I visited a brand that sells knee aids to hikers and warehouse staff through its own web shop. They want a pair of passive spring knee braces: unpowered, strapped to the legs, taking part of the wearer's weight past each knee.

What they need:
- Thrust along the leg, per knee: about 180 N standing, about 300 N on a stair (knee at 60 degrees), and up to 392 N in a deep squat. The last is the 40 kg they will print on the box.
- The knee bends freely to at least 120 degrees. The brace may push it toward straight, never into the bend.
- Size small only: thigh 390 to 460 mm round, calf 305 to 375 mm, knee up to 95 mm across. At least 90 mm of height stays open over the kneecap.
- Each brace at most 360 mm tall; the pair at most 1 kg.
- 100,000 deep squats, in sweat, rain and grit. No nickel plating where skin can touch it.

Their returns come from pinched skin and trousers, smelly padding and parcels that arrive broken. So moving joints must not nip, the main padding must come off for washing without tools, and a boxed pair must survive a 1 m drop. They refurbish returns, so worn moving parts must come off with hand tools.

Volume is 10,000 pairs a year. The shop price is 179 euros, which leaves us 55 euros a pair, tooling included.

We would build it here. We have machining, sheet metal, welding, plastics moulding, a sewing room and assembly. Our usual suppliers cover castings, forgings, headed parts, springs, rubber, foam, textiles, plating and electronics.

**Design reasoning**

## What each knee angle demands

Thrust must more than double between standing and squatting. Three cases size the parts:

- **Squat:** 392 N along the leg.
- **Knee at 90 degrees:** about 355 N acts square to the thigh, and the straps hold the thigh cuff down. I estimate 450 N on the outer strap bar and 340 N on the lower inner one, to be tested.
- **Life:** 100,000 full strokes.

## Carrying weight past the joint

| Choice | Taken | Alternative | Why it loses |
|---|---|---|---|
| Spring action | Compression struts between a thigh and a calf cuff | Torsion spring at a hinge | It gives a moment; the brief asks for thrust, even standing |
| Number | One strut each side | One on the outside | 392 N × 76 mm = 30 N m would tip the cuffs |
| Spring | Steel coil | Gas spring | Nearly flat force, where 2.2 times is wanted |
| Cuffs | Shell in front, straps behind | Shell behind | Rigid shells would meet in the hollow of the knee |
| Shell | Moulded nylon, 3.4 mm | Steel sheet, 1.5 mm | About 2.5 times the mass, with sockets and strap bars to weld on |
| Setting the thrust | Where the cuff is strapped | Screw adjusters | Four more mechanisms a pair, against a 55 euro aim |

## Three millimetres behind, four above

Pivots on the knee's own axis would leave the springs at their standing force. I put them 3 mm behind and 4 mm above it. Bending by angle a then presses the struts by 3 sin a + 4(1 − cos a): 4.6 mm at 60 degrees and 8.8 mm at 125. Doubling both offsets would need 17.5 mm, more than the 15 mm stroke. From 4 mm behind, a knee axis only 1 mm further forward than I take it would reverse the moment at 129 degrees.

The wearer pushes the thigh cuff down 4.5 mm before closing its straps. Both springs together give 72 N plus 24.6 N per mm of cuff travel:

| Knee | Travel | Thrust |
|---|---|---|
| Straight | 4.5 mm | 183 N |
| 60 degrees | 9.1 mm | 296 N |
| 125 degrees | 13.3 mm | 398 N |

The straightening moment is thrust × (3 cos a + 4 sin a) mm: 0.55 N m straight, 1.5 N m at 60 degrees, 0.6 N m at 125. With the knee's axis where I take it, it never reverses.

## A strut that is spring and hinge

A plunger slides in a barrel pinned into the calf shell. A rod from the thigh shell pivots in the plunger's fork. The rod's heel stops it at straight, and a bevel in the fork stops it at 125 degrees, before it can meet the barrel.

- **Spring:** 2 mm music wire, 12.8 mm outside, 11 active coils; with 12, the thrust would be 271 N on the stair and 365 N in the squat. It gives 11.8 N/mm × 18 mm = 212 N at full stroke. Wire shear there is 935 MPa with the curvature factor, so it is shot peened for the 100,000 squats. It reaches 32.5 mm up inside the plunger, which keeps the strut short.
- **Guide:** a 14.94 mm plunger in a 15 mm acetal bush, 15 mm long. A collar lands on the bush at the top and an O-ring at the bottom, so the spring stays captive.
- **Lean:** the calf is narrower than the thigh, so the inner sleeve leans 14 degrees and the outer one 2.5. Over the stroke this moves the outer eye 3 mm along its pin, so its fork slot is 7.3 mm wide for a 4 mm tongue. The inner eye is loaded askew and gets a 6 mm bush instead of 4.
- **Rod:** at 90 degrees the outer rod carries 172 N, 33 mm from its socket: 5.7 N m, or 269 MPa in a 6 mm shank. Mild steel would yield at 235 MPa, so the rods are hardened bolt steel.

A soft bellows covers each strut from socket to socket. It keeps cloth, skin and grit out, and the nickel-plated plungers away from skin.

## Holding on to flesh

Each shell carries a 6 mm foam liner on ten hook coins, so it peels off for washing. Two 32 mm straps hold the thigh cuff and one 35 mm strap the calf cuff. The two hardest-loaded thigh bars are 10 mm deep, and gussets run the outer lug into the shell. Windows through shells and liners let air in.

## Pieces at 10,000 pairs a year

| Pieces per pair | Material | Process | What it asks of the shape |
|---|---|---|---|
| 4 shells, handed | PA6-GF30 | Injection moulded, drilled in a jig | Draft, and pockets that even the wall; thigh sockets are parallel |
| 4 liners, handed; 4 pads | Foam with loop velour | Hot pressed | Flat seam all round |
| 6 straps | Loop webbing | Hot cut from the roll | Straight lengths, same for both legs |
| 6 hook tabs | Hook tape | Die cut | Flat, round corners |
| 4 boots, two kinds | TPE | Injection moulded | Must strip off its core |
| 4 rods, two kinds | Bolt steel 23MnB4 | Cold headed, milled, hardened, zinc plated | Flat tongue; eye bore ground last |
| 4 plungers, all different | Free-cutting steel 11SMnPb30 | Turned, fork milled, nickel plated | Fork and pin hole in one set-up |
| 4 barrels, one kind | Mild steel S235 | Turned, zinc plated | Thin rim to roll over |
| 4 springs | Spring steel | Coiled, shot peened | Closed ends |

Bought in: guide bushes, wrapped eye bushes, needle rollers as pivot pins, slotted spring pins, O-rings and hook coins. There are no cables.

## Assembly and the returns bench

1. Grease a barrel; add O-ring, spring, plunger and guide bush; roll the rim shut.
2. Press the eye bush into the rod, grease the fork and pin the rod in it.
3. Slip both struts into the calf shell and cross pin them.
4. Pull on the boots, then push the thigh shell onto the rods and pin it.
5. Add coins, liners, straps, pads and tabs.

The pin holes run through, so a punch frees a strut or boot. A worn strut is replaced whole, because its rim is rolled shut.

## Against the brief

| Target | Verdict |
|---|---|
| 180, 300 and 392 N | Missed in the squat, and at all three angles on the way up; the rest to be tested on legs. The springs give 183, 296 and 398 N on a rigid one, before friction, which leaves about 164, 265 and 316 N as the knee straightens; with easy straps the 300 and 392 N are likely missed |
| Bend to 120 degrees | Missed as drawn, to be tested once changed: the stop is at 125, but straps and pads press together from about 110, and a knee axis further forward or lower can use up the stroke sooner |
| Never pushes into the bend | Missed off the assumed axis, to be tested on legs: it holds until the knee's axis lies 2.7 mm further forward or 1.9 mm higher than assumed, but at 3 mm forward or 2 mm up the moment reverses at about 124 degrees, and with the axis more than 3 mm further back the brace bends a straight knee |
| Thigh 390–460, calf 305–375 mm | Met: straps close on 350–510 and 275–415 mm |
| Knee 95 mm across | Met: 116 mm between boots, about 100 between the liner's lower lobes |
| 90 mm open at the kneecap | Met: about 99 mm at full stroke |
| 360 mm tall | Met as drawn: 319 mm; to be checked with the calf shell lengthened for its second strap |
| Pair at most 1 kg | Not shown: as drawn, I estimate 840 to 910 g; to be weighed with the second calf straps, longer calf shells and thicker walls, which may have only 90 g to share; 35 mm more shell alone takes about 50 g (2 × 160 × 35 × 3.4 mm of nylon) |
| 100,000 squats, sweat, rain, grit | To be tested |
| No nickel on skin | Met: plungers are under the boots |
| Joints don't nip | To be tested: the struts are covered, but straps and pads meet in the hollow of the knee |
| Washable padding | Met for the liners; the strap pads stay on |
| 1 m drop | To be tested |
| Hand-tool repair | Met, by whole strut |
| 55 euros | Not costed: parts, labour and tooling must still be added up. Headed rods, one barrel for all struts, straight webbing and no adjuster serve it |

Trade-offs, and what must change:

- **Grip:** the calf cuff holds an estimated 220 N by friction at easy strap tension, so the printed 40 kg depends on tight straps. A second, narrower calf strap must share the hold, below the first on a shell lengthened by less than the 41 mm left under 360. At the same tension 2 × 220 = 440 N covers a held squat but not the way down, where friction now makes it 398 + 0.4 × 205 = 480 N, so the hold must be tested with the new sleeves and springs.
- **Setting:** strapped on without the 4.5 mm push, the springs give 72, 185 and 287 N, short of all three targets. The brace needs a mark that shows the wearer the 4.5 mm; it isn't in the model yet.
- **Knee position:** an axis 1 mm further forward adds about 25 N at 90 degrees, and the stroke still suffices. At 2 mm, with the full 4.5 mm setting, the O-ring ends the stroke at about 106 degrees on a rigid leg, and with an axis 1 mm lower than I take it at about 117; a setting under 4 mm avoids both, but gives at most 170 N standing. Legs must show if the pivots are far enough forward and at the right height. From the spread of knee axes I must then work out where the pivots move, how much stroke they need, and whether each wearer has to set their place.
- **Friction:** the lean costs the inner strut an estimated fifth of its force, and up to two fifths at full load. Rising from a squat then leaves 398 − 0.4 × 205 = 316 N, so the inner sleeve must lean less, on a longer calf elbow that loads the shell harder. The springs must make up the friction that is left; both have to be worked out.
- **Deep bend:** straps and pads press together from about 110 degrees. They must be trimmed and moved apart until they clear at 120 and catch no skin; how far has to be found on legs.
- **Creep:** 392 N held for long is near the shells' estimated limit. Their loaded walls must be thickened; how much has to be worked out for wet nylon, and it costs grams.

## Slipping cuffs, nipped skin and a knee axis that wanders

The model that follows still lacks the less leaning inner sleeves, the springs that make up their friction, the second calf strap, the trimmed pads and the thicker walls. All five changes hold up its release, as do the pivots' place, the setting mark and the costing.

design.py (build123d, millimetres) builds the pieces and their assembly, and ends with product, the parts list, where each made piece names the folder of its shop programs. Its other words: bodies: what moves as one, the first standing still; joins: how the copies of a body hold; joints: a tree, each at 0 in the pose drawn; holds_by: the pair that keeps a setting, or hand, or load; stops: copies that meet at the end of a range; loops: pins that close a linkage; springs: their two ends; order: each copy with the way it comes from, and how far; stands: false if it is held, hung or bolted down; mounted: what a wall, door or bench holds; along: threaded on before the wire is fixed; slings: cloth or cord fast to two bodies; yearly: how many are made in a year; spec: the ratings, loads, sizes and flows of such a product; drives: what moves each axis. Part 1 of 2:

FILE: design.py
"""Passive spring knee booster, small size: a right and a left brace.

A brace is drawn about the point midway between its top bellows ribs, +X toward the other leg and -Y to the front.
The right brace is the one described; the left one is its mirror image.

Each strut is a cushion and a hinge in line. A plunger slides on a captive spring in a barrel that is pinned in the calf shell,
and the thigh shell's rod is pivoted in the plunger's fork, which stops it at straight and at full bend. The springs only shorten.

The brace is strapped on standing, with the pivots a little behind and above the knee's axis. Bending the knee then presses the
springs by up to 9, and their thrust passes round the joint and helps to straighten it, by up to 1.5 N m. The rest of the stroke is
the wearer's setting: the thigh cuff is pushed down by so much before its straps are closed. So set, the struts give 180 N on a
straight leg, 295 N on a stair (60 degrees) and 400 N in a full squat; unset, 70 N once the knee gives, 185 N and 285 N.
These figures hold on a rigid leg. Flesh gives, and the cuffs' grip on it limits what a wearer gets.
"""
import math
from bisect import bisect
from functools import cache
from itertools import accumulate, count

from build123d import *


# ---- The pair
RIB_HEIGHT = 168
BRACE_SPACING = 195
PIVOT = (1.5, -0.5)  # y and z of the pivots' line, midway between the struts; it is square to the rods and lies behind them
KNEE_AXIS = (-1.5, -4.5)  # y and z of the wearer's: 44 behind the front of the shin
FLEXION = 125  # until the rod lies on the back of the fork's floor; from 110 on the straps and pads press together, as the leg does
STROKE = 15
SETTING = 4.5
RELIEF = 392
STRUTS = {"inner": (74, 14), "outer": (-76, 2.5)}  # where the sleeve's axis crosses z = 0, and its lean
KINK = 7  # height at which a rod's axis crosses its sleeve's
ROLL = 2  # the thigh shell leans outward by this, with its windows and sockets, and lies so in its mould
CALF_TOOL_TILT = sum(lean for _, lean in STRUTS.values()) / 2  # the calf shell lies in its mould so that both sockets' cores draw one way

# ---- Cuffs. Rows of the shell's outer face: height, outer side, inner side, depth before the struts
THIGH = ((20, -56, 62, 50), (34, -63, 68, 54), (48, -69.5, 69, 57), (64, -73, 68, 60), (84, -78.5, 66.5, 62),
         (106, -81, 66, 64), (128, -83.5, 66.5, 66), (158, -90, 69, 69))
CALF = ((-176, -80, 38, 47), (-150, -76, 32, 48), (-124, -75.5, 33, 49), (-102, -75, 35, 53), (-86, -72.5, 36, 56),
        (-66, -71.5, 40, 57), (-36, -72.5, 47, 57))
CREST = 0.15  # how much an arch is more pointed than an ellipse; it gives the flanks their draft
WALL = 3.4
FLANK = 0.8  # the calf shell's wall grows by this toward its sides, where the elbows bend it
DRAFT = 1.2
EDGE_R = 1.6
WINDOW_EDGE_R = 1
BEAD_R = 2.5

# A shell's upper and lower edges from the front: x, z
THIGH_TOP = ((-94, 125.5), (-70, 132.5), (-46, 136), (-5, 138.5), (32, 137.5), (54, 134), (90, 123))
THIGH_BOTTOM = ((-94, 65), (-80, 65.5), (-70, 63.5), (-57, 55.5), (-34, 52), (-19, 53.5), (-6, 55), (6, 53), (18, 52), (31, 53),
                (42, 57.5), (53, 64), (62, 66.5), (76, 66), (90, 64))
THIGH_RIM = (3.6, 0.7)  # height, and how far it stands proud
THIGH_WINDOWS = (-4, 96.5, ROLL, 74, 27, 23.5, 9)  # middle x and z, roll, spacing, width, height, corner
BADGE = (38, 22.5, 1.4, 0.45)  # oval frame between the thigh windows: width, height, its ridge's width and height
THIGH_BEAD = ((-82.3, 126.5), (-79, 80))
SOCKET_MOUTH = 23  # this and all other stations of a rod lie above the kink
SOCKET_STRAIGHT = 47
SOCKET_R = (6.5, 7)  # at those two
SOCKET_EDGE_R = 1.6
# Horns: x and z of the centre line, half width, depth to the front. The inner one runs on up the shell's edge as its bead
SOCKETS = {"inner": ((73.7, 62, 7.3, 7.6), (72.6, 70, 7.3, 8), (70.3, 78, 6.3, 5.2), (68.8, 86, 4.8, 2.7), (67.8, 98, 3.6, 2.5), (67, 112, 2.9, 2.5), (66.3, 128, 2.1, 2.1)),
           "outer": ((-77.4, 62, 7, 7.2), (-76.9, 70, 6.5, 6.8), (-76.5, 78, 5, 3.8), (-76, 86, 2, 1.8))}
# Domes: middle x and z, half width and half height of the oval that they rise from, then x, y, z of the tip
SHOULDERS = ((-68.5, 64, 15, 22, (-47, -35, 55)), (64, 65, 15.5, 19, (39, -35, 64)))
SHOULDER_BLEND = 6
# Pockets are domes too, with the slant of their oval last
SHOULDER_POCKETS = ((70.4, 72.1, 3.3, 5.2, (73, -10, 71), 41), (69, 79, 2.3, 1.7, (66.8, -8.8, 78.2), 0),
                    (-75.8, 71.5, 2.3, 5.3, (-75, -12, 74.2), 3))  # they leave the wall whole where the sockets load it
UNDER_POCKETS = ((66.6, -15.2, 9, 2.2, (66.9, -75.6, -12.6), 55), (-67, -16.1, 10, 2.2, (-68.7, -75.3, -15), -57))  # drawn like those, then turned to open downward
UNDER_MOUTH = 54

CALF_TOP = ((-88, -87), (-64, -85), (-49, -84.5), (-40, -86), (-32, -88), (-22, -88.5), (-10, -87), (1, -83.5), (12, -78.5), (21, -77.5), (46, -79))
CALF_BOTTOM = ((-88, -149), (-72, -155), (-57, -158), (-40, -160.5), (-21, -161.5), (-2, -160), (14, -155.5), (30, -149.5), (46, -141))
CALF_WINDOWS = (-16.5, -121, 2, 54, 20, 18, 6.5)
CALF_BEADS = (((-75.8, -109), (-76.3, -149)), ((35.3, -93), (32.5, -143)))
ELBOW_R = 9.1
ELBOW_TOP = 64  # this and all other stations of a strut lie below z = 0, along the sleeve
ELBOW_STRAIGHT = 70
# Horns: x and z of the centre line, half width, depth to the front
ELBOWS = {"inner": ((54, -75.5, 9.1, 8.5), (47, -82.5, 9, 9), (38, -86.5, 9, 15), (30, -88, 8.5, 19), (22, -88.5, 7, 17)),
          "outer": ((-77.6, -78, 9.1, 8.5), (-73.5, -87, 9, 11.5), (-69.5, -95, 8.5, 16), (-65, -103, 7, 14))}
ELBOW_BLEND = 4
FEET = (((-81.5, -166, 5.5, 5.5), (-81.3, -161, 5.5, 5.5), (-78.5, -154, 5.5, 5.5), (-74, -149, 5, 6), (-70, -146, 4, 6)),
        ((44.2, -159, 5.6, 5.6), (43.6, -154.5, 5.8, 5.8), (40, -148.5, 7, 7.5), (33.5, -145, 7.5, 9.5), (25, -143.5, 7, 10)))
FOOT_BLEND = 3
CALF_POCKETS = ((42.5, -85.2, 14.5, 4.5, (35.5, -8.5, -86), 15), (46.8, -77.8, 1.8, 4.1, (47, -5, -78), 0), (32, -87.7, 8.3, 6.2, (29, -15.4, -86.2), 9),
                (-72.4, -88.4, 6, 7, (-74.7, -7.8, -83.5), 28), (-69, -92, 4, 16, (-71.3, -10, -95.5), 8),
                (-80, -157.5, 6, 2, (-79.5, -3.5, -156), 63))
LUG_POCKETS = ((-70, -150, 5.5, 4.5, (-72.5, -4, -150.5), 0), (35.5, -147, 14, 3.5, (36.5, -5.5, -147.5), -33))  # in the feet's roots, beside the lugs
POCKET_START = 10  # y of a pocket's oval
LUG_POCKET_START = 15  # behind the lugs, so that the core draws past them

# ---- Liners. Rows of the outline: angle round the leg from the front, lower edge, upper edge
LINER = 6
LINER_GAP = 1.2  # room for the hook coins
SEAM = 3.4  # thickness of the flat seam round a cushion
SEAM_WIDTH = 3
LINER_WINDOW_DRAFT = 9  # keeps the foam's edge blunt where the window meets it aslant
PILLOW = 6  # width over which a cushion rises from its seam
THIGH_LINED = (*THIGH[:-1], (142, -89, 71, 67.5), (158, -92, 73, 69))  # the cuff as its liner follows it, flaring beyond the shell's edge
CALF_LINED = ((-176, -82, 44, 47), (-162, -78.5, 38, 47.5), *CALF[1:])
THIGH_LINER = ((-98, 52, 126), (-94, 38, 136), (-86, 31, 144), (-76, 29.5, 148), (-68, 35, 149), (-60, 47, 149), (-54, 45, 149),
               (-42, 40.5, 149), (-24, 42.5, 150), (-8, 46, 150.5), (4, 44, 150.5), (17, 43, 150.5), (33, 45.5, 150), (46, 50.5, 150), (54, 58, 150),
               (60, 46, 149.5), (68, 31, 148), (78, 26.5, 146), (88, 30, 141), (95, 39, 134), (98, 52, 124))
CALF_LINER = ((-99, -141, -62), (-95, -151, -48), (-86, -158, -42), (-76, -162, -46), (-66, -164, -60), (-58, -165, -70), (-50, -166, -69.5),
              (-32, -167.5, -74), (-10, -168, -79.5), (10, -168, -76), (30, -167, -68), (48, -165.5, -62.5), (62, -164.5, -61.5), (76, -162.5, -60),
              (92, -159, -54), (104, -153, -50), (112, -147, -51), (118, -136, -59))
CALF_SPLAY = 24  # the liner's inner end opens toward the calf by this much over 30 degrees
DOT = (22, 1.3, 58)  # hook coin: diameter, thickness, the radius that it is bent to
# Angle and height of each coin. The ten of a shell hold about 570 N, against the liner's 196 N of the load
DOTS = {THIGH: (*((a, 121) for a in (-50, -25, 0, 25, 50)), (0, 96), (-68, 100), (68, 100), (-14, 70), (14, 70)),
        CALF: (*((a, -143) for a in (-48, -16, 16, 46)), *((a, -101) for a in (-46, -16, 16, 46)), (2, -122), (-72, -124))}

# ---- Straps: straight lengths of loop webbing, drawn at their tightest. They let out from 350 to 510 round the thigh, and from 275 to 415 round the calf.
# Each lies in one plane. A level is that plane's height at the origin, and its slope along x in degrees
STRAP = 2
SEWN_GAP = 0.1
BRANCH = (4.5, 7.5)  # the lower thigh strap is sewn inside the upper one's folded end: how far inside it runs there, and behind the leg
SEWN_LAP = 4  # a folded end reaches this far past the strap's first corner
TAB = (40, 30, 1.5, 5)  # hook tab: length, width, thickness, corner; it holds about 120 N against 35 N in the strap's tail
LUG = 4.4  # thickness at the root
SLOT = 4.2
SLOT_PLAY = 3.5
LOOP = 1.3  # from a bar's front to the middle of the strap round it
# Bars: x, y, lean, depth, width of their arms. The outer and lower ones hold the thigh cuff down against the struts when the knee is bent
BARS = {"thigh outer": (-80.8, 16.7, -4, 10, 6.5), "thigh upper": (68, 10.2, -4, 6, 3.5), "thigh lower": (77, 16.7, 0, 10, 3.5),
        "calf outer": (-76, 10.7, 0, 7, 3.5), "calf inner": (35.5, 10.7, 0, 7, 3.5)}
# The outer thigh lug runs into the bead and the socket in arcs: x, y, z of the corner that each fills, its lean, up or down, its length
GUSSETS = ((-81.4, 1.6, 110.4, -4, 1, 10), (-78.9, 6, 62.5, -4, -1, 28))
GUSSET = (4, 9, 2)  # thickness, height, and how far it reaches into the lug
THIGH_BACK = (-5, -58, 115)  # the arc behind the leg with the strap pulled snug: centre and radius
CALF_BACK = (-15, -20, 75)
THIGH_CORNER = (-80, 35, 13)
LOWER_BACK = (*THIGH_BACK[:2], THIGH_BACK[2] - BRANCH[1])
# short: how far before the first corner the hooked tail ends
STRAPS = {"upper": dict(width=32, level=(95, 6), sewn="thigh outer", hooked="thigh upper", arcs=(THIGH_CORNER, THIGH_BACK, (65, 30, 15)), short=0),
          "lower": dict(width=32, level=(63, -2.5), sewn="thigh outer", hooked="thigh lower",
                        arcs=((*THIGH_CORNER[:2], THIGH_CORNER[2] - BRANCH[0]), LOWER_BACK, (74.5, 34.5, 11)), short=22),
          "calf": dict(width=35, level=(-122.5, 3.5), sewn="calf outer", hooked="calf inner", arcs=((-73, 29, 15), CALF_BACK, (42.5, 30, 15)), short=0)}
PADS = {"thigh": (LOWER_BACK, 30, 72, 75, 0), "calf": (CALF_BACK, 27, 46, -123.5, 8)}  # arc, half angle, height, middle, turn

# ---- Boot
BOOT_WALL = 1
STRETCH = 0.06  # neck, sleeve and bead are moulded this much smaller than their seats
NECK_FOOT = 5.5
RIBS = 5
RIB_TOP = 0.5
RIB_PITCH = 8.2
RIB_R = 13.9
ROOT_R = 10.6
CREST_R = 1.7
VALLEY_R = 1.3
SLEEVE_R = 10.3
SLEEVE_END = 66
SLEEVE_GRIP = 41  # from this station down the sleeve is stretched over the barrel, and a bead in it fills the barrel's groove
VENT = (1.5, 0.6)  # channel along the sleeve's inside and through the bead: width, depth
BOOT_SEAM = (0.6, 0.25)  # the fine ridge down the inner boot's front and back: width, height

# ---- Barrel, with its stations
BARREL_D = 18.6
BARREL_WALL = 0.8  # round the guide bush, and in the rim that is rolled over it
BARREL_BORE = 16.7
BARREL_FLOOR = 60
GROOVE = (16.6, 2.2)  # between the barrel and its socket's mouth: diameter, width
RIM_BORE = 15.6
RIM_LENGTH = 1.35  # before it is rolled
STEM_D = 11
STEM = 14
STEM_SEAT = 11.1
STEM_FLOOR = STEM + 1
STEM_PIN = 7  # below the socket's mouth
BUFFER = (14, 1.5)  # O-ring that ends the stroke, tight in the bore and down on its floor: bore, cord
GUIDE = (15, 17, 15)  # sleeve bearing to ISO 3547: bore, outside, length

# ---- Plunger
PLUNGER_D = 14.94  # it runs greased in the guide bush; the air under it leaks past, and adds 10 N at most
PLUNGER_BORE = 13.3
COLLAR = (16.3, 2)  # it lands on the guide bush and on the buffer: diameter, height
PLUNGER_FOOT = BARREL_FLOOR - BUFFER[1] - STROKE
GUIDE_FOOT = PLUNGER_FOOT - COLLAR[1]
BARREL_TOP = GUIDE_FOOT - GUIDE[2] - BARREL_WALL
SPRING_SEAT = 11
FORK_TOP = 5  # above the pivot
FORK_EDGE_R = {"inner": 3.5, "outer": 4.5}  # the inner head is fuller, to keep metal round the pin beside its wide tongue
FORK_FLOOR = 5  # below the pivot
FORK_PLAY = 0.3  # the fork is packed with lithium grease
PIVOT_PIN = (4, 13.8)  # a needle roller to ISO 3096, up to 0.01 under size, so that it runs free in the eye's bush: diameter, length
PIVOT_HOLE = 3.98  # 3.97 with its nickel
EDGE_BREAK = 0.3
# The two sleeves aren't parallel: over the stroke the outer eye slides this far along its pin, in a wider fork
SKEW = {name: lean + ROLL for name, (_, lean) in STRUTS.items()}  # of a plunger to its rod
TRAVEL = STROKE * math.cos(math.radians(SKEW["inner"]))
FLOAT = {"inner": 0, "outer": round(TRAVEL * (math.tan(math.radians(SKEW["inner"])) - math.tan(math.radians(SKEW["outer"]))), 1)}

# ---- Spring. 11.8 N/mm: 35 N as fitted and 212 N at full stroke, 6 short of solid.
WIRE = 2  # music wire, EN 10270-1 DH, 1980 MPa or more; the coiled spring is shot peened
SPRING_D = 12.8  # outside
COILS = 11  # active; the ends are closed
SPRING_FREE = 52
SPRING_FITTED = BARREL_FLOOR - SPRING_SEAT

# ---- Rod
ROD_D = 6
ROD_SEAT = 6.1
ROD_TOP = 57.5  # it stands on the floor of its socket
ROD_PIN = 41
# Tongues: thickness, and how far above the pivot the rod is round again. The inner strut leans, so its eye is loaded askew and takes a longer bush
TONGUES = {"inner": (ROD_D, 8), "outer": (4, 8.5)}
RUN_OUT = 35  # half angle of the cone in which the inner tongue's corners run into the shank, clear of the boot
EYE_R = 4.8
EYE_BACK = 4.5  # to a flat behind the eye, which stays as it is headed and is gripped for milling
EYE_BLEND = 2.5
HEEL = (3.5, 1)  # the flat before the pivot that stands on the fork's floor when the knee is straight: length, corner
EYE_BORE = 4  # of the wrapped bush in the eye, ISO 3547, which is as long as its tongue is thick
EYE_OD = 5.5  # its seat is H7, sized last, after hardening and plating
EYE_WALL = 0.75
EYE_CH = 0.5  # length of its 20 degree lead-in
DRILL_ANGLE = 118
LEAD = 0.4
CROSS_PIN_D = 3  # ISO 8752
ROD_PIN_L = 12
STEM_PIN_L = 16
PIN_HOLE = 20  # it runs through, so that a punch frees a boot or a strut

DOWN = (Align.CENTER, Align.CENTER, Align.MAX)
UP = (Align.CENTER, Align.CENTER, Align.MIN)


# ---- Curves and bodies that the pieces share
def steps(start, end, parts):
    return [start + (end - start) * k / parts for k in range(parts + 1)]


def flow(rows, at):
    """A table's values between its rows, on a curve that never overshoots them."""
    k = min(max(bisect([row[0] for row in rows], at) - 1, 0), len(rows) - 2)
    span = rows[k + 1][0] - rows[k][0]
    t, values = (at - rows[k][0]) / span, []
    for i in range(1, len(rows[0])):
        rates = [(rows[j + 1][i] - rows[j][i]) / (rows[j + 1][0] - rows[j][0]) for j in (max(k - 1, 0), k, min(k + 1, len(rows) - 2))]
        p, q = (2 * a * b / (a + b) * span if a * b > 0 else 0 for a, b in zip(rates, rates[1:]))
        values.append((1 + 2 * t) * (1 - t) ** 2 * rows[k][i] + t * (1 - t) ** 2 * p + t * t * (3 - 2 * t) * rows[k + 1][i] + t * t * (t - 1) * q)
    return values


def ring(points):
    """A smooth closed curve; all rings of one loft run in step."""
    return Wire([Edge.make_spline(points, periodic=True, parameters=list(range(len(points) + 1)))])


def skin(cuff, angle, z, inset=0):
    """The point of a cuff at an angle from the front and a height, inset from the shell's outer face."""
    outer, inner, depth = flow(cuff, z)
    calf = cuff in (CALF, CALF_LINED)
    if calf and inset:
        inset += FLANK * math.sin(math.radians(angle)) ** 2

    def arch(a):
        splay = CALF_SPLAY * (max(a - 90, 0) / 30) ** 2 if calf else 0
        s, c = math.sin(math.radians(a)), math.cos(math.radians(a))
        return Vector((outer + inner) / 2 + (inner - outer) / 2 * s * (1 - CREST * c) + splay, -depth * c, z)

    return arch(angle) + Vector(0, 0, 1).cross(arch(angle + 0.5) - arch(angle - 0.5)).normalized() * inset


@cache
def limb_body(cuff, inset=0, angles=(-100, 100), back=30):
    """What a cuff wraps, from the inset inward and open to the back: flanks that widen with the draft."""
    wires = []
    for z in steps(cuff[0][0], cuff[-1][0], 14):
        points = [skin(cuff, a, z, inset) for a in steps(*angles, 20)]
        rear = [Vector(p.X + way * (back - p.Y) * math.tan(math.radians(DRAFT)), back, z) for p, way in ((points[-1], 1), (points[0], -1))]
        corners = [points[-1], *rear, points[0]]
        wires.append(Wire([Edge.make_spline(points, parameters=list(range(len(points)))), *map(Edge.make_line, corners, corners[1:])]))
    return Solid.make_loft(wires)


@cache
def front_body(cuff, proud=0):
    with BuildPart() as part:
        add(limb_body(cuff, -proud))
        split(bisect_by=Plane.XZ)
    return part.part


def between(top, bottom):
    """All that lies between an upper and a lower edge before the struts, drafted toward the front."""
    with BuildPart() as part:
        for y in (1, -80):
            slope = -(y + 50) * math.tan(math.radians(DRAFT))
            with BuildSketch(Plane.XZ.offset(-y)):
                with BuildLine():
                    upper = Spline([(x, z - slope) for x, z in top])
                    lower = Spline([(x, z + slope) for x, z in bottom])
                    Line(upper @ 0, lower @ 0)
                    Line(upper @ 1, lower @ 1)
                make_face()
        loft()
    return part.part


def dome(x, z, half_width, half_height, tip, slant=0, start=0, fullness=1.45):
    """A blister that rises from an oval at y = start and draws in to its tip."""
    tip_x, tip_y, tip_z = tip
    oval = [Vector(x, z) + Vector(half_width * math.cos(a), half_height * math.sin(a)).rotate(Axis.Z, slant) for a in steps(0, math.tau, 8)[:-1]]
    rings = []
    for turn in steps(0, math.acos(0.12 ** (1 / fullness)), 8):
        size, y = math.cos(turn) ** fullness, start + (tip_y - start) * math.sin(turn)
        rings.append(ring([(tip_x + (u - tip_x) * size, y, tip_z + (v - tip_z) * size) for u, v, _ in oval]))
    return Solid.make_loft(rings)


def hollows(cuff):
    """What the mould's core takes out of a shell: the leg's room, and pockets that keep the walls even."""
    groups = {POCKET_START: SHOULDER_POCKETS} if cuff is THIGH else {POCKET_START: CALF_POCKETS, LUG_POCKET_START: LUG_POCKETS}
    return [limb_body(cuff, WALL, (-94, 94)), *(dome(*pocket, start=start, fullness=0.7) for start, pockets in groups.items() for pocket in pockets)]


def under_pocket(row):
    """A pocket under a shoulder, before its socket."""
    return Rot(0, -ROLL, 0) * Rot(-90, 0, 0) * dome(*row, start=-UNDER_MOUTH, fullness=0.7)


def horn(rows, heading, sections=15):
    """A round limb in the struts' plane that deepens to the front as it runs into the shell."""
    run = [0]
    for a, b in zip(rows, rows[1:]):
        run.append(run[-1] + math.dist(a[:2], b[:2]))
    path = Edge.make_spline([(x, 0, z) for x, z, *_ in rows], parameters=run)
    sizes = [(s / run[-1], *row[2:]) for s, row in zip(run, rows)]
    rings = []
    for t in steps(0, 1, sections):
        half, front = flow(sizes, t)
        back = min(half, front)
        across = (path % t if t else Vector(heading)).cross(Vector(0, 1, 0)).normalized()
        turns = [math.radians(a) for a in range(0, 360, 20)]
        rings.append(ring([path @ t + across * half * math.sin(a) + Vector(0, back * math.cos(a) - (front - back) * max(-math.cos(a), 0) ** 1.5, 0) for a in turns]))
    return Solid.make_loft(rings)


def bead(start, end):
    """The round rib that stiffens a shell's edge before a strap slot."""
    a, b = (Vector(x, 0, z) for x, z in (start, end))
    with BuildPart() as part:
        with Locations(Plane(a, x_dir=(0, 1, 0), z_dir=b - a)):
            Cylinder(BEAD_R, (b - a).length, align=UP)
        fillet(part.edges().filter_by(GeomType.CIRCLE), BEAD_R - 0.5)
    return part.part


def window_places(windows):
    x, z, roll, spacing, *_ = windows
    return [Pos(x, z) * Rot(0, 0, roll) * Pos(way * spacing / 2, 0) for way in (-1, 1)]


def window_cutter(windows, draft=DRAFT, true_at=50):
    """Both windows, drafted toward the front, and of their listed size this far before the struts."""
    width, height, corner = windows[4:]
    with BuildPart() as part:
        with BuildSketch(Plane.XZ.offset(70)):
            with Locations(*window_places(windows)):
                grow = (70 - true_at) * math.tan(math.radians(draft))
                RectangleRounded(width + 2 * grow, height + 2 * grow, corner + grow)
        extrude(amount=-55, taper=draft)
    return part.part


def strut(name):
    """A strut's frame: z up its sleeve, the origin in the top rib."""
    x, lean = STRUTS[name]
    return Pos(x, 0, 0) * Rot(0, lean, 0)


def rod_place(name):
    """A thigh socket's frame: z up its rod, the origin in the kink."""
    x, lean = STRUTS[name]
    return Pos(x + KINK * math.tan(math.radians(lean)), 0, KINK) * Rot(0, -ROLL, 0)


def level(strap, x):
    z, slope = STRAPS[strap]["level"]
    return z + x * math.tan(math.radians(slope))


def slot_cutter(strap, bar, reach=2 * LUG):
    """A strap slot with round ends, drafted toward the outside."""
    x, y, _, depth, _ = BARS[bar]
    way = math.copysign(1, x)
    tilt, length = CALF_TOOL_TILT if strap == "calf" else -ROLL, STRAPS[strap]["width"] + SLOT_PLAY
    start = (LUG if strap == "calf" else LUG / 2 + 0.2) + length / 2 * math.tan(math.radians(abs(tilt)))
    with BuildPart() as part:
        middle = Pos(x, y - (depth + SLOT) / 2, level(strap, x)) * Rot(0, tilt, 0)
        with BuildSketch(Plane(middle * Plane((-way * start, 0, 0), x_dir=(0, 0, 1), z_dir=(way, 0, 0)).location)):
            SlotOverall(length, SLOT - 0.2)
        extrude(amount=start + reach, taper=-1)
    return part.part


def lug(strap, bar):
    """The ear behind a shell's edge that a strap is looped through."""
    x, y, lean, depth, arm = BARS[bar]
    across = Vector(1, 0, 0).rotate(Axis.Y, lean)
    with BuildPart() as part:
        with BuildSketch(Plane((x, 0, level(strap, x)), x_dir=across, z_dir=(0, 1, 0))):
            Rectangle(LUG, STRAPS[strap]["width"] + SLOT_PLAY + 2 * arm)
        extrude(amount=y + depth / 2, taper=1)
        fillet(part.edges().group_by(Axis.Y)[-1].sort_by(SortBy.LENGTH)[:2], arm)
        fillet([e for e in part.edges() if e.center().Y > 1 and e.length > LUG], 1)
    return part.part


def gusset(x, y, z, lean, way, length):
    """It fills the corner at a lug's root, on the edge that is stretched when the knee is bent."""
    thickness, height, root = GUSSET
    radius = (length ** 2 + height ** 2) / (2 * height)
    frame = Plane((x, 0, z), x_dir=Vector(way, 0, 0).rotate(Axis.Y, lean), z_dir=(0, 1, 0))
    with BuildPart() as part:
        with BuildSketch(frame):
            with Locations((0, root)):
                Rectangle(thickness, length + root, align=(Align.CENTER, Align.MAX))
        extrude(amount=y + height, taper=1)
        with Locations(frame.location * Pos(0, -length, y + radius) * Rot(0, 90, 0)):
            Cylinder(radius + EDGE_BREAK, 2 * thickness, mode=Mode.SUBTRACT)
        fillet(part.faces().filter_by(GeomType.CYLINDER).edges().sort_by(SortBy.LENGTH)[-2:], 1)
    return part.part


THIGH_LUGS = (("upper", "thigh outer"), ("upper", "thigh upper"), ("lower", "thigh lower"))
CALF_LUGS = (("calf", "calf outer"), ("calf", "calf inner"))


def turned(points, place=Location()):
    """A body of revolution about z from its (radius, z) corners."""
    with BuildPart() as part:
        with BuildSketch(Plane.XZ):
            Polygon(*points, align=None)
        revolve(axis=Axis.Z)
    return part.part.moved(place)


def drill_point(diameter):
    return diameter / 2 / math.tan(math.radians(DRILL_ANGLE / 2))


def bore(diameter, depth, mouth):
    """A drilled socket with its lead, down the z of its mouth."""
    r = diameter / 2
    return turned([(0, 1), (r + LEAD, 1), (r + LEAD, 0), (r, -LEAD), (r, -depth), (0, -depth - drill_point(diameter))], mouth)


def rod_mouth(name):
    return rod_place(name) * Pos(0, 0, SOCKET_MOUTH) * Rot(0, 180, 0)


def stem_mouth(name):
    return strut(name) * Pos(0, 0, -ELBOW_TOP)


ROD_FLOOR = ROD_TOP - SOCKET_MOUTH - drill_point(2 * LEAD + ROD_SEAT - ROD_D)  # the rod's chamfer seats in the drill's cone


def rod_pin_place(name):
    """The middle of a thigh socket's cross pin; z points away from the leg, where it goes in."""
    return rod_place(name) * Plane((0, 0, ROD_PIN), x_dir=(0, 1, 0), z_dir=(STRUTS[name][0], 0, 0)).location


def stem_pin_place(name):
    """The same for a calf socket."""
    return stem_mouth(name) * Plane((0, 0, -STEM_PIN), x_dir=(0, 1, 0), z_dir=(STRUTS[name][0], 0, 0)).location


def before_struts(edges):
    return [e for e in edges if e.bounding_box().min.Y < -0.5]


def window_edges(shell):
    front = min((f for f in shell.faces() if f.inner_wires()), key=lambda f: f.bounding_box().min.Y)
    return [e for wire in front.inner_wires() for e in wire.edges()]


def pin_hole(place):
    return turned([(0, -PIN_HOLE / 2), (CROSS_PIN_D / 2, -PIN_HOLE / 2), (CROSS_PIN_D / 2, PIN_HOLE / 2), (0, PIN_HOLE / 2)], place)


def badge():
    width, height, ridge, proud = BADGE
    x, z, roll, *_ = THIGH_WINDOWS
    with BuildPart() as frame:
        with BuildSketch(Plane.XZ.offset(55)):
            with Locations(Pos(x, z) * Rot(0, 0, roll)):
                Ellipse(width / 2, height / 2)
                Ellipse(width / 2 - ridge, height / 2 - ridge, mode=Mode.SUBTRACT)
        extrude(amount=15)
        add(front_body(THIGH, proud), mode=Mode.INTERSECT)
        fillet(frame.edges().filter_by(lambda e: e.bounding_box().max.Y < -56), 0.6)
    return frame.part


def mouth_cutter():
    """Faces a socket's mouth and rounds its edge."""
    with BuildPart() as part:
        Cylinder(2 * SOCKET_R[0], 4 * SOCKET_EDGE_R)
        Cylinder(SOCKET_R[0] + 0.2, 2 * SOCKET_EDGE_R, align=DOWN, mode=Mode.SUBTRACT)
        fillet(part.edges().filter_by(GeomType.CIRCLE).group_by(Axis.Z)[1], SOCKET_EDGE_R)
    return part.part


def socket(name):
    """A rod's socket, which swells upward into its shoulder."""
    straight = [(rod_place(name) * Pos(0, 0, s)).position for s in steps(SOCKET_MOUTH - 1, SOCKET_STRAIGHT, 3)]
    with BuildPart() as part:
        add(horn([*((p.X, p.Z, r, r) for p, r in zip(straight, steps(*SOCKET_R, 3))), *SOCKETS[name]], straight[1] - straight[0], 24))
        add(rod_mouth(name) * mouth_cutter(), mode=Mode.SUBTRACT)
    return part.part


# ---- Shells
@cache
def thigh_outside():
    """The right thigh shell before it is hollowed."""
    height, proud = THIGH_RIM
    with BuildPart() as shell:
        add(front_body(THIGH))
        for shoulder in SHOULDERS:
            add(dome(*shoulder))
            fillet(before_struts(shell.edges(Select.NEW)), SHOULDER_BLEND)
        add(between([(x, z - height / 2) for x, z in THIGH_TOP], THIGH_BOTTOM), mode=Mode.INTERSECT)
        underside = max(shell.faces().filter_by(lambda f: f.normal_at().Z < -0.8), key=lambda f: f.area)
        fillet(before_struts(underside.edges()), EDGE_R)
        add(window_cutter(THIGH_WINDOWS), mode=Mode.SUBTRACT)
        fillet(window_edges(shell), WINDOW_EDGE_R)
        add(badge())
        with BuildPart() as rim:
            add(front_body(THIGH, proud))
            add(between(THIGH_TOP, [(x, z - height) for x, z in THIGH_TOP]), mode=Mode.INTERSECT)
            fillet(before_struts(rim.edges()), 1.1)
        for name in STRUTS:
            add(socket(name))
        add(bead(*THIGH_BEAD))
        for strap_name, bar in THIGH_LUGS:
            add(lug(strap_name, bar))
        for corner in GUSSETS:
            add(gusset(*corner))
    return shell.part


@cache
def make_right_thigh_shell():
    with BuildPart() as shell:
        add(thigh_outside())
        for hollow in (*hollows(THIGH), *map(under_pocket, UNDER_POCKETS)):
            add(hollow, mode=Mode.SUBTRACT)
        for strap_name, bar in THIGH_LUGS:
            add(slot_cutter(strap_name, bar), mode=Mode.SUBTRACT)
        for name in STRUTS:
            add(bore(ROD_SEAT, ROD_FLOOR, rod_mouth(name)), mode=Mode.SUBTRACT)
            add(pin_hole(rod_pin_place(name)), mode=Mode.SUBTRACT)
    return shell.part


@cache
def calf_outside():
    """The right calf shell before it is hollowed."""
    with BuildPart() as shell:
        add(front_body(CALF))
        add(between(CALF_TOP, CALF_BOTTOM), mode=Mode.INTERSECT)
        fillet(before_struts(shell.edges()), EDGE_R)
        for name, rows in ELBOWS.items():
            straight = [(strut(name) * Pos(0, 0, -s)).position for s in steps(ELBOW_TOP, ELBOW_STRAIGHT, 2)]
            add(horn([*((p.X, p.Z, ELBOW_R, ELBOW_R) for p in straight), *rows], straight[1] - straight[0]))
            fillet(before_struts(shell.edges(Select.NEW)), ELBOW_BLEND)
        for rows in FEET:
            add(horn(rows, (0, 0, 1)))
            fillet(before_struts(shell.edges(Select.NEW)), FOOT_BLEND)
        add(window_cutter(CALF_WINDOWS), mode=Mode.SUBTRACT)
        fillet(window_edges(shell), WINDOW_EDGE_R)
        for start, end in CALF_BEADS:
            add(bead(start, end))
        for strap_name, bar in CALF_LUGS:
            add(lug(strap_name, bar))
    return shell.part


@cache
def make_right_calf_shell():
    with BuildPart() as shell:
        add(calf_outside())
        for hollow in hollows(CALF):
            add(hollow, mode=Mode.SUBTRACT)
        for strap_name, bar in CALF_LUGS:
            add(slot_cutter(strap_name, bar), mode=Mode.SUBTRACT)
        for name in STRUTS:
            add(bore(STEM_SEAT, STEM_FLOOR, stem_mouth(name)), mode=Mode.SUBTRACT)
            add(pin_hole(stem_pin_place(name)), mode=Mode.SUBTRACT)
    return shell.part


def other_hand(right):
    with BuildPart() as left:
        add(right)
        mirror(about=Plane.YZ, mode=Mode.REPLACE)
    return left.part


def make_left_thigh_shell():
    return other_hand(make_right_thigh_shell())


def make_left_calf_shell():
    return other_hand(make_right_calf_shell())


# ---- Cushions
def cushion(surface, outline, radius, sections):
    """Pressed foam with a flat seam all round. surface(angle, z, offset) lies about its middle; radius turns angles into lengths."""
    per_degree = math.radians(radius)
    fine = [(a * per_degree, *flow(outline, a)) for a in steps(outline[0][0], outline[-1][0], 800)]
    border = [(u, z) for u, low, high in fine for z in (low, high)]
    run = list(accumulate((math.hypot(b[0] - a[0], (b[1] - a[1]) / 2, (b[2] - a[2]) / 2) for a, b in zip(fine, fine[1:])), initial=0))
    rings = []
    for s in steps(0, run[-1], sections):
        u, low, high = fine[min(bisect(run, s), len(fine)) - 1]
        inward = [d * min(1, (high - low) / 50) for d in (0.6, 2, 4.2, 7.5, 13)]
        heights = [*(low + d for d in inward), *steps(low + inward[-1], high - inward[-1], 4)[1:-1], *(high - d for d in reversed(inward))]
        halves = []
        for z in heights:
            away = min(*(math.dist((u, z), p) for p in border), u - fine[0][0], fine[-1][0] - u)
            rise = min(max((away - SEAM_WIDTH) / PILLOW, 0), 1)
            halves.append((SEAM + (LINER - SEAM) * math.sin(rise * math.pi / 2)) / 2)
        halves[0] = halves[-1] = 0.38 * SEAM
        angle = u / per_degree
        foot, head = surface(angle, low, 0), surface(angle, high, 0)
        normal = surface(angle, (low + high) / 2, 1) - surface(angle, (low + high) / 2, 0)
        across = normal.cross(head - foot).normalized()
        sides = []
        for way in (1, -1):
            points = [foot, *(surface(angle, z, way * h) for z, h in zip(heights, halves)), head]
            flat = [p - across * across.dot(p - foot) for p in points]
            lean = (head - foot).normalized() * 0.15
            sides.append(Edge.make_spline(flat, [lean + normal * way * 1.3, lean - normal * way * 1.3], parameters=list(range(len(flat))), scale=False))
        rings.append(Wire(sides))
    return Solid.make_loft(rings)


LINER_MIDDLE = WALL + LINER_GAP + LINER / 2


def liner(cuff, outline, windows, radius):
    with BuildPart() as part:
        add(cushion(lambda angle, z, offset: skin(cuff, angle, z, LINER_MIDDLE + offset), outline, radius, 72))
        add(window_cutter(windows, LINER_WINDOW_DRAFT, 25), mode=Mode.SUBTRACT)
    return part.part


@cache
def make_right_thigh_liner():
    return liner(THIGH_LINED, THIGH_LINER, THIGH_WINDOWS, 58)


@cache
def make_right_calf_liner():
    return liner(CALF_LINED, CALF_LINER, CALF_WINDOWS, 46)


def make_left_thigh_liner():
    return other_hand(make_right_thigh_liner())


def make_left_calf_liner():
    return other_hand(make_right_calf_liner())


def pad_radius(name):
    return PADS[name][0][2] - STRAP / 2 - LINER / 2


def pad(name):
    """The cushion inside a strap, behind the leg: drawn about its arc's centre, toward +Y."""
    _, half, height, *_ = PADS[name]
    radius = pad_radius(name)
    corner = [(half - math.degrees(along / radius), height / 2 - drop) for along, drop in ((0, 10), (2, 5.5), (7, 1.5), (15, 0))]
    outline = [(way * a, -z, z) for way, rows in ((-1, corner), (1, corner[::-1])) for a, z in rows]
    with BuildPart() as part:
        add(cushion(lambda angle, z, offset: Vector(0, radius + offset, z).rotate(Axis.Z, angle), outline, radius, 28))
    return part.part


def make_thigh_pad():
    return pad("thigh")


def make_calf_pad():
    return pad("calf")


def make_dot():
    d, thickness, radius = DOT
    with BuildPart() as dot:
        with BuildSketch(Plane.XY):
            with Locations((0, radius)):
                Circle(radius)
                Circle(radius - thickness, mode=Mode.SUBTRACT)
        extrude(amount=d, both=True)
        Cylinder(d / 2, d, rotation=(90, 0, 0), mode=Mode.INTERSECT)
    return dot.part


# ---- Straps
def tangents(wheels, offset=0):
    """The straights of a band that runs over wheels (x, y, radius; + turns left), as pairs of points; offset is to its left."""
    straights = []
    for (x0, y0, r0), (x1, y1, r1) in zip(wheels, wheels[1:]):
        heading = math.atan2(y1 - y0, x1 - x0) - math.asin((r1 - r0) / math.hypot(x1 - x0, y1 - y0))
        left = Vector(-math.sin(heading), math.cos(heading))
        straights.append((Vector(x0, y0) + left * (offset - r0), Vector(x1, y1) + left * (offset - r1)))
    return straights


def trace_over(wheels, offset=0):
    """Draws that band's line, and gives its two ends."""
    straights = tangents(wheels, offset)
    for start, end in straights:
        Line(start, end)
    for (a, b), (c, _) in zip(straights, straights[1:]):
        TangentArc(b, c, tangent=b - a)
    return straights[0][0], straights[-1][1]


def band_end(start, end, length):
    """A wheel of no radius, which ends a band this far along a straight."""
    x, y, _ = start + (end - start).normalized() * length
    return x, y, 0


def strap_wheels(name):
    """A strap's way in its own plane: from its sewn end round the back of the leg, through the far slot, and back over itself to the side where it began."""
    strap = STRAPS[name]
    layer = STRAP + SEWN_GAP
    loops = [(x, y, depth / 2 + LOOP) for x, y, _, depth, _ in (BARS[strap["sewn"]], BARS[strap["hooked"]])]
    outer, back, inner, sewn, hooked = ((x / math.cos(math.radians(strap["level"][1])), y, r) for x, y, r in (*strap["arcs"], *loops))
    grown = lambda wheels, by: [(x, y, r + by) for x, y, r in wheels]
    if name == "lower":
        sewn_end = grown([sewn], BRANCH[0] - layer)
    else:
        fold = grown([back, outer], -layer)
        sewn_end = [band_end(*tangents(fold)[0][::-1], SEWN_LAP), fold[1], (*sewn[:2], -sewn[2])]
    tail = grown([inner, back, outer], STRAP + TAB[2])
    return [*sewn_end, *((x, y, -r) for x, y, r in (outer, back, inner)), hooked, *tail[:2], band_end(*tangents(tail)[1][::-1], strap["short"])]


def strap(name):
    """It lies evenly about z = 0, so that the left brace takes the same one, turned over."""
    wheels = strap_wheels(name)
    with BuildPart() as part:
        with BuildSketch():
            with BuildLine():
                for a, b in zip(trace_over(wheels, STRAP / 2), trace_over(wheels, -STRAP / 2)):
                    Line(a, b)
            make_face()
        extrude(amount=STRAPS[name]["width"] / 2, both=True)
    return part.part


def make_upper_strap():
    return strap("upper")


def make_lower_strap():
    return strap("lower")


def make_calf_strap():
    return strap("calf")


def make_hook_tab():
    length, width, thickness, corner = TAB
    with BuildPart() as tab:
        with BuildSketch():
            RectangleRounded(length, width, corner)
        extrude(amount=thickness / 2, both=True)
    return tab.part


# ---- Boots
def boot_body(name, inset=0):
    """A boot's full body, or with the wall as inset its inside: sleeve and bellows on the strut's axis, the neck on the rod's."""
    lean = STRUTS[name][1]
    rod = Pos(-STRUTS[name][0], 0, 0) * rod_place(name)
    neck = ROD_D / 2 / (1 + STRETCH) if inset > 0 else ROD_D / 2 + BOOT_WALL - inset
    last_rib = RIB_TOP + (RIBS - 1) * RIB_PITCH
    wheels = [(SLEEVE_R + 2, -SLEEVE_END, -2), (SLEEVE_R + 2, -last_rib - 4.6, -2)]
    for z in steps(-last_rib, -RIB_TOP, RIBS - 1):
        wheels += [(RIB_R - CREST_R, z, CREST_R), (ROOT_R + VALLEY_R, z + RIB_PITCH / 2, -VALLEY_R)]
    wheels[-1] = (RIB_R - CREST_R - 0.6, 0.7 - RIB_TOP, CREST_R)  # the top rib runs out into the cone
    with BuildPart() as part:
        with BuildSketch(Plane.XZ.rotated((0, lean, 0))):
            with BuildLine():
                foot, top = trace_over(wheels, inset)
                Polyline(top, (0, top.Y), (0, foot.Y), foot)
            make_face()
        revolve(axis=Axis((0, 0, 0), Vector(0, 0, 1).rotate(Axis.Y, lean)))
        for place, radius in ((Rot(0, lean, 0) * Pos(0, 0, top.Y), top.X), (Rot(0, lean, 0) * Pos(0, 0, 5.3 - inset * 0.7), 9.3 - inset * 0.75),
                              (rod * Pos(0, 0, 2.5 - inset * 0.5) * Rot(0, (lean + ROLL) / 3, 0), 5.4 - inset * 0.9), (rod * Pos(0, 0, NECK_FOOT), neck)):
            with BuildSketch(Plane(place)):
                Circle(radius)
        loft()
        with Locations(rod * Pos(0, 0, NECK_FOOT)):
            Cylinder(neck, SOCKET_MOUTH - NECK_FOOT, align=UP)
    return part.part


@cache
def boot_outside(name):
    width, height = BOOT_SEAM
    with BuildPart() as part:
        add(boot_body(name))
        if name == "inner":
            with BuildPart():
                add(boot_body(name, -height))
                with Locations(*(Rot(0, STRUTS[name][1], 0) * Rot(0, 0, turn) * Pos(0, -ROD_D, KINK) for turn in (0, 180))):
                    Box(width, RIB_R, SLEEVE_END + KINK - 1, align=(Align.CENTER, Align.MAX, Align.MAX), mode=Mode.INTERSECT)
    return part.part


@cache
def boot_inside(name):
    """The sleeve's grip and its bead stand into it, except at the vent."""
    axis = Rot(0, STRUTS[name][1], 0)
    grip, bead_r = (d / 2 / (1 + STRETCH) for d in (BARREL_D, GROOVE[0]))
    bead_top = GROOVE[1] - ELBOW_TOP
    with BuildPart() as part:
        add(boot_body(name, BOOT_WALL))
        add(turned([(SLEEVE_R, 2 - SLEEVE_GRIP), (grip, -SLEEVE_GRIP), (grip, bead_top), (bead_r, bead_top - LEAD), (bead_r, 2 * LEAD - ELBOW_TOP),
                    (grip, -ELBOW_TOP), (grip, -SLEEVE_END - 1), (SLEEVE_R, -SLEEVE_END - 1)], axis), mode=Mode.SUBTRACT)
        with Locations(axis * Pos(0, 0, -SLEEVE_END)):
            Box(VENT[0], grip + VENT[1], SLEEVE_END - SLEEVE_GRIP + 2, align=(Align.CENTER, Align.MIN, Align.MIN))
    return part.part


@cache
def boot(name):
    with BuildPart() as part:
        add(boot_outside(name))
        add(boot_inside(name), mode=Mode.SUBTRACT)
    return part.part


def make_inner_boot():
    return boot("inner")


def make_outer_boot():
    return boot("outer")


# ---- Struts
PIVOT_LINE = Vector(1, 0, 0).rotate(Axis.Y, -ROLL)


def on_pivot_line(frame):
    """Where a frame's z axis comes abreast of the pivots' line."""
    up = Vector(0, 0, 1).rotate(Axis.Y, -ROLL)
    way = frame.z_axis.direction
    return frame.position + way * ((Vector(0, *PIVOT) - frame.position).dot(up) / way.dot(up))


def eye_place(name):
    """A rod's frame: z up the rod, x along the pivots' line, the origin abreast of its eye."""
    return Pos(on_pivot_line(rod_place(name))) * Rot(0, -ROLL, 0)


def pivot_height(name):
    """Above a plunger's foot."""
    return (on_pivot_line(strut(name)) - (strut(name) * Pos(0, 0, -PLUNGER_FOOT)).position).length


def fork_place(name):
    """The middle of a pivot pin in its right plunger; x runs along the pin."""
    return Pos(0, PIVOT[0], pivot_height(name)) * Rot(0, -SKEW[name], 0)


def fork_slot(name):
    """Its two flanks, along the pin."""
    eye = (on_pivot_line(rod_place(name)) - on_pivot_line(strut(name))).dot(PIVOT_LINE)
    half = (TONGUES[name][0] + FORK_PLAY) / 2
    return round(eye - half - FLOAT[name], 2), round(eye + half, 2)


def barrel(rolled=True):
    """Its groove's lower end lies on z = 0. As turned, the rim stands up."""
    z = lambda station: ELBOW_TOP - station
    r, seat, top = BARREL_D / 2, GUIDE[1] / 2, z(BARREL_TOP) - BARREL_WALL
    with BuildPart() as part:
        with BuildSketch(Plane.XZ):
            Polygon((0, -STEM), (STEM_D / 2 - LEAD, -STEM), (STEM_D / 2, LEAD - STEM), (STEM_D / 2, 0), (GROOVE[0] / 2, 0), (GROOVE[0] / 2, GROOVE[1]),
                    (r, GROOVE[1]), (r, top), (seat, top), (seat, z(GUIDE_FOOT)), (BARREL_BORE / 2, z(GUIDE_FOOT)), (BARREL_BORE / 2, z(BARREL_FLOOR)),
                    (0, z(BARREL_FLOOR)), align=None)
            with BuildSketch(mode=Mode.PRIVATE) as rim:
                with Locations((r, top)):
                    Rectangle(r - RIM_BORE / 2 if rolled else BARREL_WALL, BARREL_WALL if rolled else RIM_LENGTH, align=(Align.MAX, Align.MIN))
                if rolled:
                    fillet(rim.vertices().group_by(Axis.X)[-1].sort_by(Axis.Y)[-1], BARREL_WALL - 0.1)
                else:
                    chamfer(rim.vertices().group_by(Axis.X)[0].sort_by(Axis.Y)[-1], EDGE_BREAK)
            add(rim.sketch)
        revolve(axis=Axis.Z)
        with Locations(Plane((0, 0, -STEM_PIN), z_dir=(1, 0, 0))):
            Hole(CROSS_PIN_D / 2)
    return part.part


def make_barrel():
    return barrel()


@cache
def plunger(name):
    """A cup for the spring, with a fork that is square to the pivots' line. Its foot lies on z = 0."""
    near, far = fork_slot(name)
    with BuildPart() as part:
        Cylinder(PLUNGER_D / 2, pivot_height(name) + FORK_TOP, align=UP)
        fillet(part.edges().sort_by(Axis.Z)[-1], FORK_EDGE_R[name])
        Cylinder(COLLAR[0] / 2, COLLAR[1], align=UP)
        Cylinder(PLUNGER_BORE / 2, PLUNGER_FOOT - SPRING_SEAT, align=UP, mode=Mode.SUBTRACT)
        chamfer(part.faces().sort_by(Axis.Z)[0].edges(), EDGE_BREAK)
        with Locations(fork_place(name) * Pos(near, 0, -FORK_FLOOR)):
            Box(far - near, 2 * PLUNGER_D, PLUNGER_D, align=(Align.MIN, Align.CENTER, Align.MIN), mode=Mode.SUBTRACT)
        with Locations(fork_place(name) * Rot(-FLEXION, 0, 0) * Pos(near, ROD_D / 2 - PIVOT[0], 0)):  # the bevel that the rod lies on at full bend
            Box(far - near, ROD_D, PLUNGER_D, align=(Align.MIN, Align.MAX, Align.MIN), mode=Mode.SUBTRACT)
        with Locations(fork_place(name) * Rot(0, 90, 0)):
            Hole(PIVOT_HOLE / 2)
    return part.part


def make_right_inner_plunger():
    return plunger("inner")


def make_right_outer_plunger():
    return plunger("outer")


def make_left_inner_plunger():
    return other_hand(plunger("inner"))


def make_left_outer_plunger():
    return other_hand(plunger("outer"))


def make_spring():
    with BuildPart() as spring:
        Cylinder(SPRING_D / 2, SPRING_FITTED, align=UP)
        Hole(SPRING_D / 2 - WIRE)
    return spring.part


def above_eye(name, station):
    """A station of a rod, from its eye."""
    return round(station + (rod_place(name).position - eye_place(name).position).length, 2)


def tongue_outline(name):
    """From the side: the eye stands behind the rod, and the heel below it."""
    r, eye, top = ROD_D / 2, Vector(PIVOT[0], 0), TONGUES[name][1]
    toe = Vector(HEEL[0] - r, -FORK_FLOOR)
    rising = (toe - eye).normalized().rotate(Axis.Z, math.degrees(math.acos(EYE_R / (toe - eye).length)))
    neck = Vector(r, math.sqrt(EYE_R ** 2 - (r - eye.X) ** 2))
    with BuildSketch() as outline:
        with BuildLine():
            Polyline(neck, (r, top), (-r, top), (-r, -FORK_FLOOR), toe, eye + rising * EYE_R)
            ThreePointArc(eye + rising * EYE_R, eye + (EYE_R, 0), neck)
        make_face()
        fillet(outline.vertices().sort_by_distance(neck)[0], EYE_BLEND)
        fillet(outline.vertices().sort_by_distance((-r, -FORK_FLOOR))[0], HEEL[1])
        split(bisect_by=Plane.YZ.offset(eye.X + EYE_BACK), keep=Keep.BOTTOM)
    return outline.sketch


def rod(name):
    """One piece from the socket's floor to the pivot."""
    outline, r, (thickness, top) = tongue_outline(name), ROD_D / 2, TONGUES[name]
    with BuildPart() as part:
        with BuildSketch(Plane.YZ):
            add(outline)
        extrude(amount=thickness / 2, both=True)
        with Locations((0, 0, top)):
            if name == "inner":
                Cone(r + (top + FORK_FLOOR) * math.tan(math.radians(RUN_OUT)), r, top + FORK_FLOOR, align=DOWN, mode=Mode.INTERSECT)
            Cylinder(r, above_eye(name, ROD_TOP) - top, align=UP)
        chamfer(part.edges().sort_by(Axis.Z)[-1], LEAD)
        with Locations(Plane((0, PIVOT[0], 0), z_dir=(1, 0, 0))):
            Hole(EYE_OD / 2)
        with Locations(Plane((0, 0, above_eye(name, ROD_PIN)), z_dir=(1, 0, 0))):
            Hole(CROSS_PIN_D / 2)
    return part.part


def make_inner_rod():
    return rod("inner")


def make_outer_rod():
    return rod("outer")


def make_guide_bush():
    bore_d, outside, length = GUIDE
    with BuildPart() as bush:
        Cylinder(outside / 2, length)
        Hole(bore_d / 2)
        chamfer(bush.edges().filter_by(GeomType.CIRCLE), 0.15)
    return bush.part


def wrapped_bush(length):
    lead = EYE_CH * math.tan(math.radians(20))
    with BuildPart() as bush:
        Cylinder(EYE_OD / 2, length, align=(Align.CENTER, Align.CENTER, Align.MIN))
        chamfer(bush.edges().filter_by(GeomType.CIRCLE), EYE_CH, lead, reference=bush.faces().filter_by(GeomType.CYLINDER)[0])
        Cylinder(EYE_BORE / 2, 3 * length, mode=Mode.SUBTRACT)
        chamfer(bush.edges().filter_by(GeomType.CIRCLE).filter_by(lambda e: abs(e.radius - EYE_BORE / 2) < 0.01), 0.2 * EYE_WALL)
        with Locations((0, -EYE_OD / 2, 0)):
            Box(0.1 + 0.008 * EYE_OD, EYE_OD, 3 * length, mode=Mode.SUBTRACT)  # the joint
    return bush.part


def make_eye_bush():
    return wrapped_bush(TONGUES["outer"][0])

def make_long_eye_bush():
    return wrapped_bush(TONGUES["inner"][0])


def make_pivot_pin():
    with BuildPart() as pin:
        Cylinder(PIVOT_PIN[0] / 2, PIVOT_PIN[1])
        chamfer(pin.edges().filter_by(GeomType.CIRCLE), LEAD)
    return pin.part


def make_buffer():
    with BuildPart() as ring_:
        Torus(sum(BUFFER) / 2, BUFFER[1] / 2)
    return ring_.part


def spring_pin(length):
    with BuildPart() as pin:
        Cylinder(CROSS_PIN_D / 2, length)
        chamfer(pin.edges().filter_by(GeomType.CIRCLE), 0.6, 0.3)
        Hole(CROSS_PIN_D / 2 - 0.6)
        with Locations((CROSS_PIN_D / 2, 0, 0)):
            Box(CROSS_PIN_D, 0.36, length, mode=Mode.SUBTRACT)
    return pin.part


def make_rod_pin():
    return spring_pin(ROD_PIN_L)


def make_stem_pin():
    return spring_pin(STEM_PIN_L)


# ---- Places. A side is 1 for the right brace and -1 for the left one
SIDES = {"right": 1, "left": -1}
FOUR = [(side, name) for side in SIDES.values() for name in STRUTS]


def brace(side):
    return Pos(-side * BRACE_SPACING / 2, 0, RIB_HEIGHT)


def handed(side, place):
    """A place on the right brace, or its mirror image on the left one, for a piece that is symmetric about its own x = 0."""
    frame = Plane(place)
    flip = lambda v: Vector(side * v.X, v.Y, v.Z)
    return brace(side) * Plane(flip(frame.origin), x_dir=flip(frame.x_dir) * side, z_dir=flip(frame.z_dir)).location


def turned_round(side, place):
    """A boot's place in the right brace; the left brace's are turned half round."""
    return brace(side) * Rot(0, 0, 90 - 90 * side) * place


def on_strut(side, name, station):
    return handed(side, strut(name) * Pos(0, 0, -station))


def across(side, frame):
    """On the pivots' line, abreast of a frame; z runs along the line, toward the other leg."""
    return handed(side, Plane(on_pivot_line(frame) + (0, PIVOT[0], 0), x_dir=(0, 1, 0), z_dir=PIVOT_LINE).location)


def bush_place(side, name):
    return across(side, rod_place(name)) * Pos(0, 0, -TONGUES[name][0] / 2)


def dot_place(cuff, angle, z):
    at = skin(cuff, angle, z, WALL)
    along, up = skin(cuff, angle + 1, z, WALL) - skin(cuff, angle - 1, z, WALL), skin(cuff, angle, z + 5, WALL) - skin(cuff, angle, z - 5, WALL)
    return Plane(at, x_dir=along, z_dir=along.cross(up).cross(along)).location


def strap_frame(name):
    z, slope = STRAPS[name]["level"]
    return Pos(0, 0, z) * Rot(0, -slope, 0)


def strap_place(side, name):
    return handed(side, strap_frame(name)) * Rot(0, 90 - 90 * side, 0)


def pad_place(name):
    """The calf pad leans with its strap."""
    (x, y, _), _, _, z, turn = PADS[name]
    return Pos(x, y, z) * Rot(0, -STRAPS[name]["level"][1] if name in STRAPS else 0, 0) * Rot(0, 0, turn)


def tab_place(name):
    start, end = tangents(strap_wheels(name), (STRAP + TAB[2]) / 2)[-1]
    along = (end - start).normalized()
    return strap_frame(name) * Plane(end - along * (TAB[0] / 2 + 2), x_dir=along, z_dir=along.cross(Vector(0, 0, 1))).location


if __name__ == "__main__":
    spring, barrel_, guide, buffer, eye_bush, pivot_pin = make_spring(), make_barrel(), make_guide_bush(), make_buffer(), make_eye_bush(), make_pivot_pin()
    long_eye_bush, rod_pin, stem_pin, tab, dot = make_long_eye_bush(), make_rod_pin(), make_stem_pin(), make_hook_tab(), make_dot()
    inner_rod, outer_rod, inner_boot, outer_boot = make_inner_rod(), make_outer_rod(), make_inner_boot(), make_outer_boot()
    upper_strap, lower_strap, calf_strap = make_upper_strap(), make_lower_strap(), make_calf_strap()
    thigh_pad, calf_pad = make_thigh_pad(), make_calf_pad()
    both = SIDES.values()
    assembly = Compound(children=[
        brace(1) * make_right_calf_shell(),  # Right calf shell-1
        brace(-1) * make_left_calf_shell(),  # Left calf shell-1
        brace(1) * make_right_thigh_shell(),  # Right thigh shell-1
        brace(-1) * make_left_thigh_shell(),  # Left thigh shell-1
        brace(1) * make_right_calf_liner(),  # Right calf liner-1
        brace(-1) * make_left_calf_liner(),  # Left calf liner-1
        brace(1) * make_right_thigh_liner(),  # Right thigh liner-1
        brace(-1) * make_left_thigh_liner(),  # Left thigh liner-1
        *[strap_place(side, "upper") * upper_strap for side in both],  # Upper strap
        *[strap_place(side, "lower") * lower_strap for side in both],  # Lower strap
        *[strap_place(side, "calf") * calf_strap for side in both],  # Calf strap
        *[handed(side, tab_place(name)) * tab for side in both for name in STRAPS],  # Hook tab
        *[handed(side, pad_place("thigh")) * thigh_pad for side in both],  # Thigh pad
        *[handed(side, pad_place("calf")) * calf_pad for side in both],  # Calf pad
        *[handed(side, dot_place(cuff, *at)) * dot for side in both for cuff, places in DOTS.items() for at in places],  # Liner dot
        *[turned_round(side, Pos(STRUTS["inner"][0], 0, 0)) * inner_boot for side in both],  # Inner boot
        *[turned_round(side, Pos(STRUTS["outer"][0], 0, 0)) * outer_boot for side in both],  # Outer boot
        *[handed(side, eye_place("inner")) * inner_rod for side in both],  # Inner rod
        *[handed(side, eye_place("outer")) * outer_rod for side in both],  # Outer rod
        *[handed(side, rod_pin_place(name)) * rod_pin for side, name in FOUR],  # Rod pin
        *[bush_place(side, "inner") * long_eye_bush for side in both],  # Long eye bush
        *[bush_place(side, "outer") * eye_bush for side in both],  # Eye bush
        *[across(side, strut(name)) * pivot_pin for side, name in FOUR],  # Pivot pin
        on_strut(1, "inner", PLUNGER_FOOT) * make_right_inner_plunger(),  # Right inner plunger-1
        on_strut(1, "outer", PLUNGER_FOOT) * make_right_outer_plunger(),  # Right outer plunger-1
        on_strut(-1, "inner", PLUNGER_FOOT) * make_left_inner_plunger(),  # Left inner plunger-1
        on_strut(-1, "outer", PLUNGER_FOOT) * make_left_outer_plunger(),  # Left outer plunger-1
        *[on_strut(side, name, GUIDE_FOOT - GUIDE[2] / 2) * guide for side, name in FOUR],  # Guide bush
        *[on_strut(side, name, BARREL_FLOOR) * spring for side, name in FOUR],  # Spring
        *[on_strut(side, name, BARREL_FLOOR - BUFFER[1] / 2) * buffer for side, name in FOUR],  # Buffer
        *[on_strut(side, name, ELBOW_TOP) * barrel_ for side, name in FOUR],  # Barrel
        *[handed(side, stem_pin_place(name)) * stem_pin for side, name in FOUR],  # Stem pin
    ])


# ---- The product
SHELL = {"material": "PA6-GF30", "finish": "#8791a0 plastic"}
FOAM = {"material": "foam", "finish": "#aaa9a6 fabric"}
WEBBING = {"material": "fabric", "finish": "#7d807c fabric"}
BOOT = {"material": "TPE", "finish": "#adb7ba plastic"}
ROD = {"material": "bolt steel 23MnB4", "finish": "zinc steel"}
PLUNGER = {"material": "free-cutting steel 11SMnPb30", "finish": "nickel steel"}
MADE = {**{f"{hand} {name}": stuff for hand in ("Right", "Left") for name, stuff in (
    ("thigh shell", SHELL), ("calf shell", SHELL), ("thigh liner", FOAM), ("calf liner", FOAM), ("inner plunger", PLUNGER), ("outer plunger", PLUNGER))},
    "Upper strap": WEBBING, "Lower strap": WEBBING, "Calf strap": WEBBING, "Hook tab": WEBBING,
    "Thigh pad": {**FOAM, "finish": "#5c5b58 fabric"}, "Calf pad": {**FOAM, "finish": "#5c5b58 fabric"},
    "Inner boot": BOOT, "Outer boot": BOOT, "Inner rod": ROD, "Outer rod": ROD,
    "Barrel": {"material": "mild steel S235", "finish": "zinc steel", "set": True}, "Spring": {"material": "spring steel", "finish": "oiled spring steel"}}
SPRING_PIN = {"material": "spring steel", "finish": "oiled spring steel", "flexible": True}  # drawn as fitted; free, it is 3.3 to 3.5 across
WRAPPED = {"material": "mild steel strip with sintered bronze and PTFE lining", "finish": "tin-plated steel"}
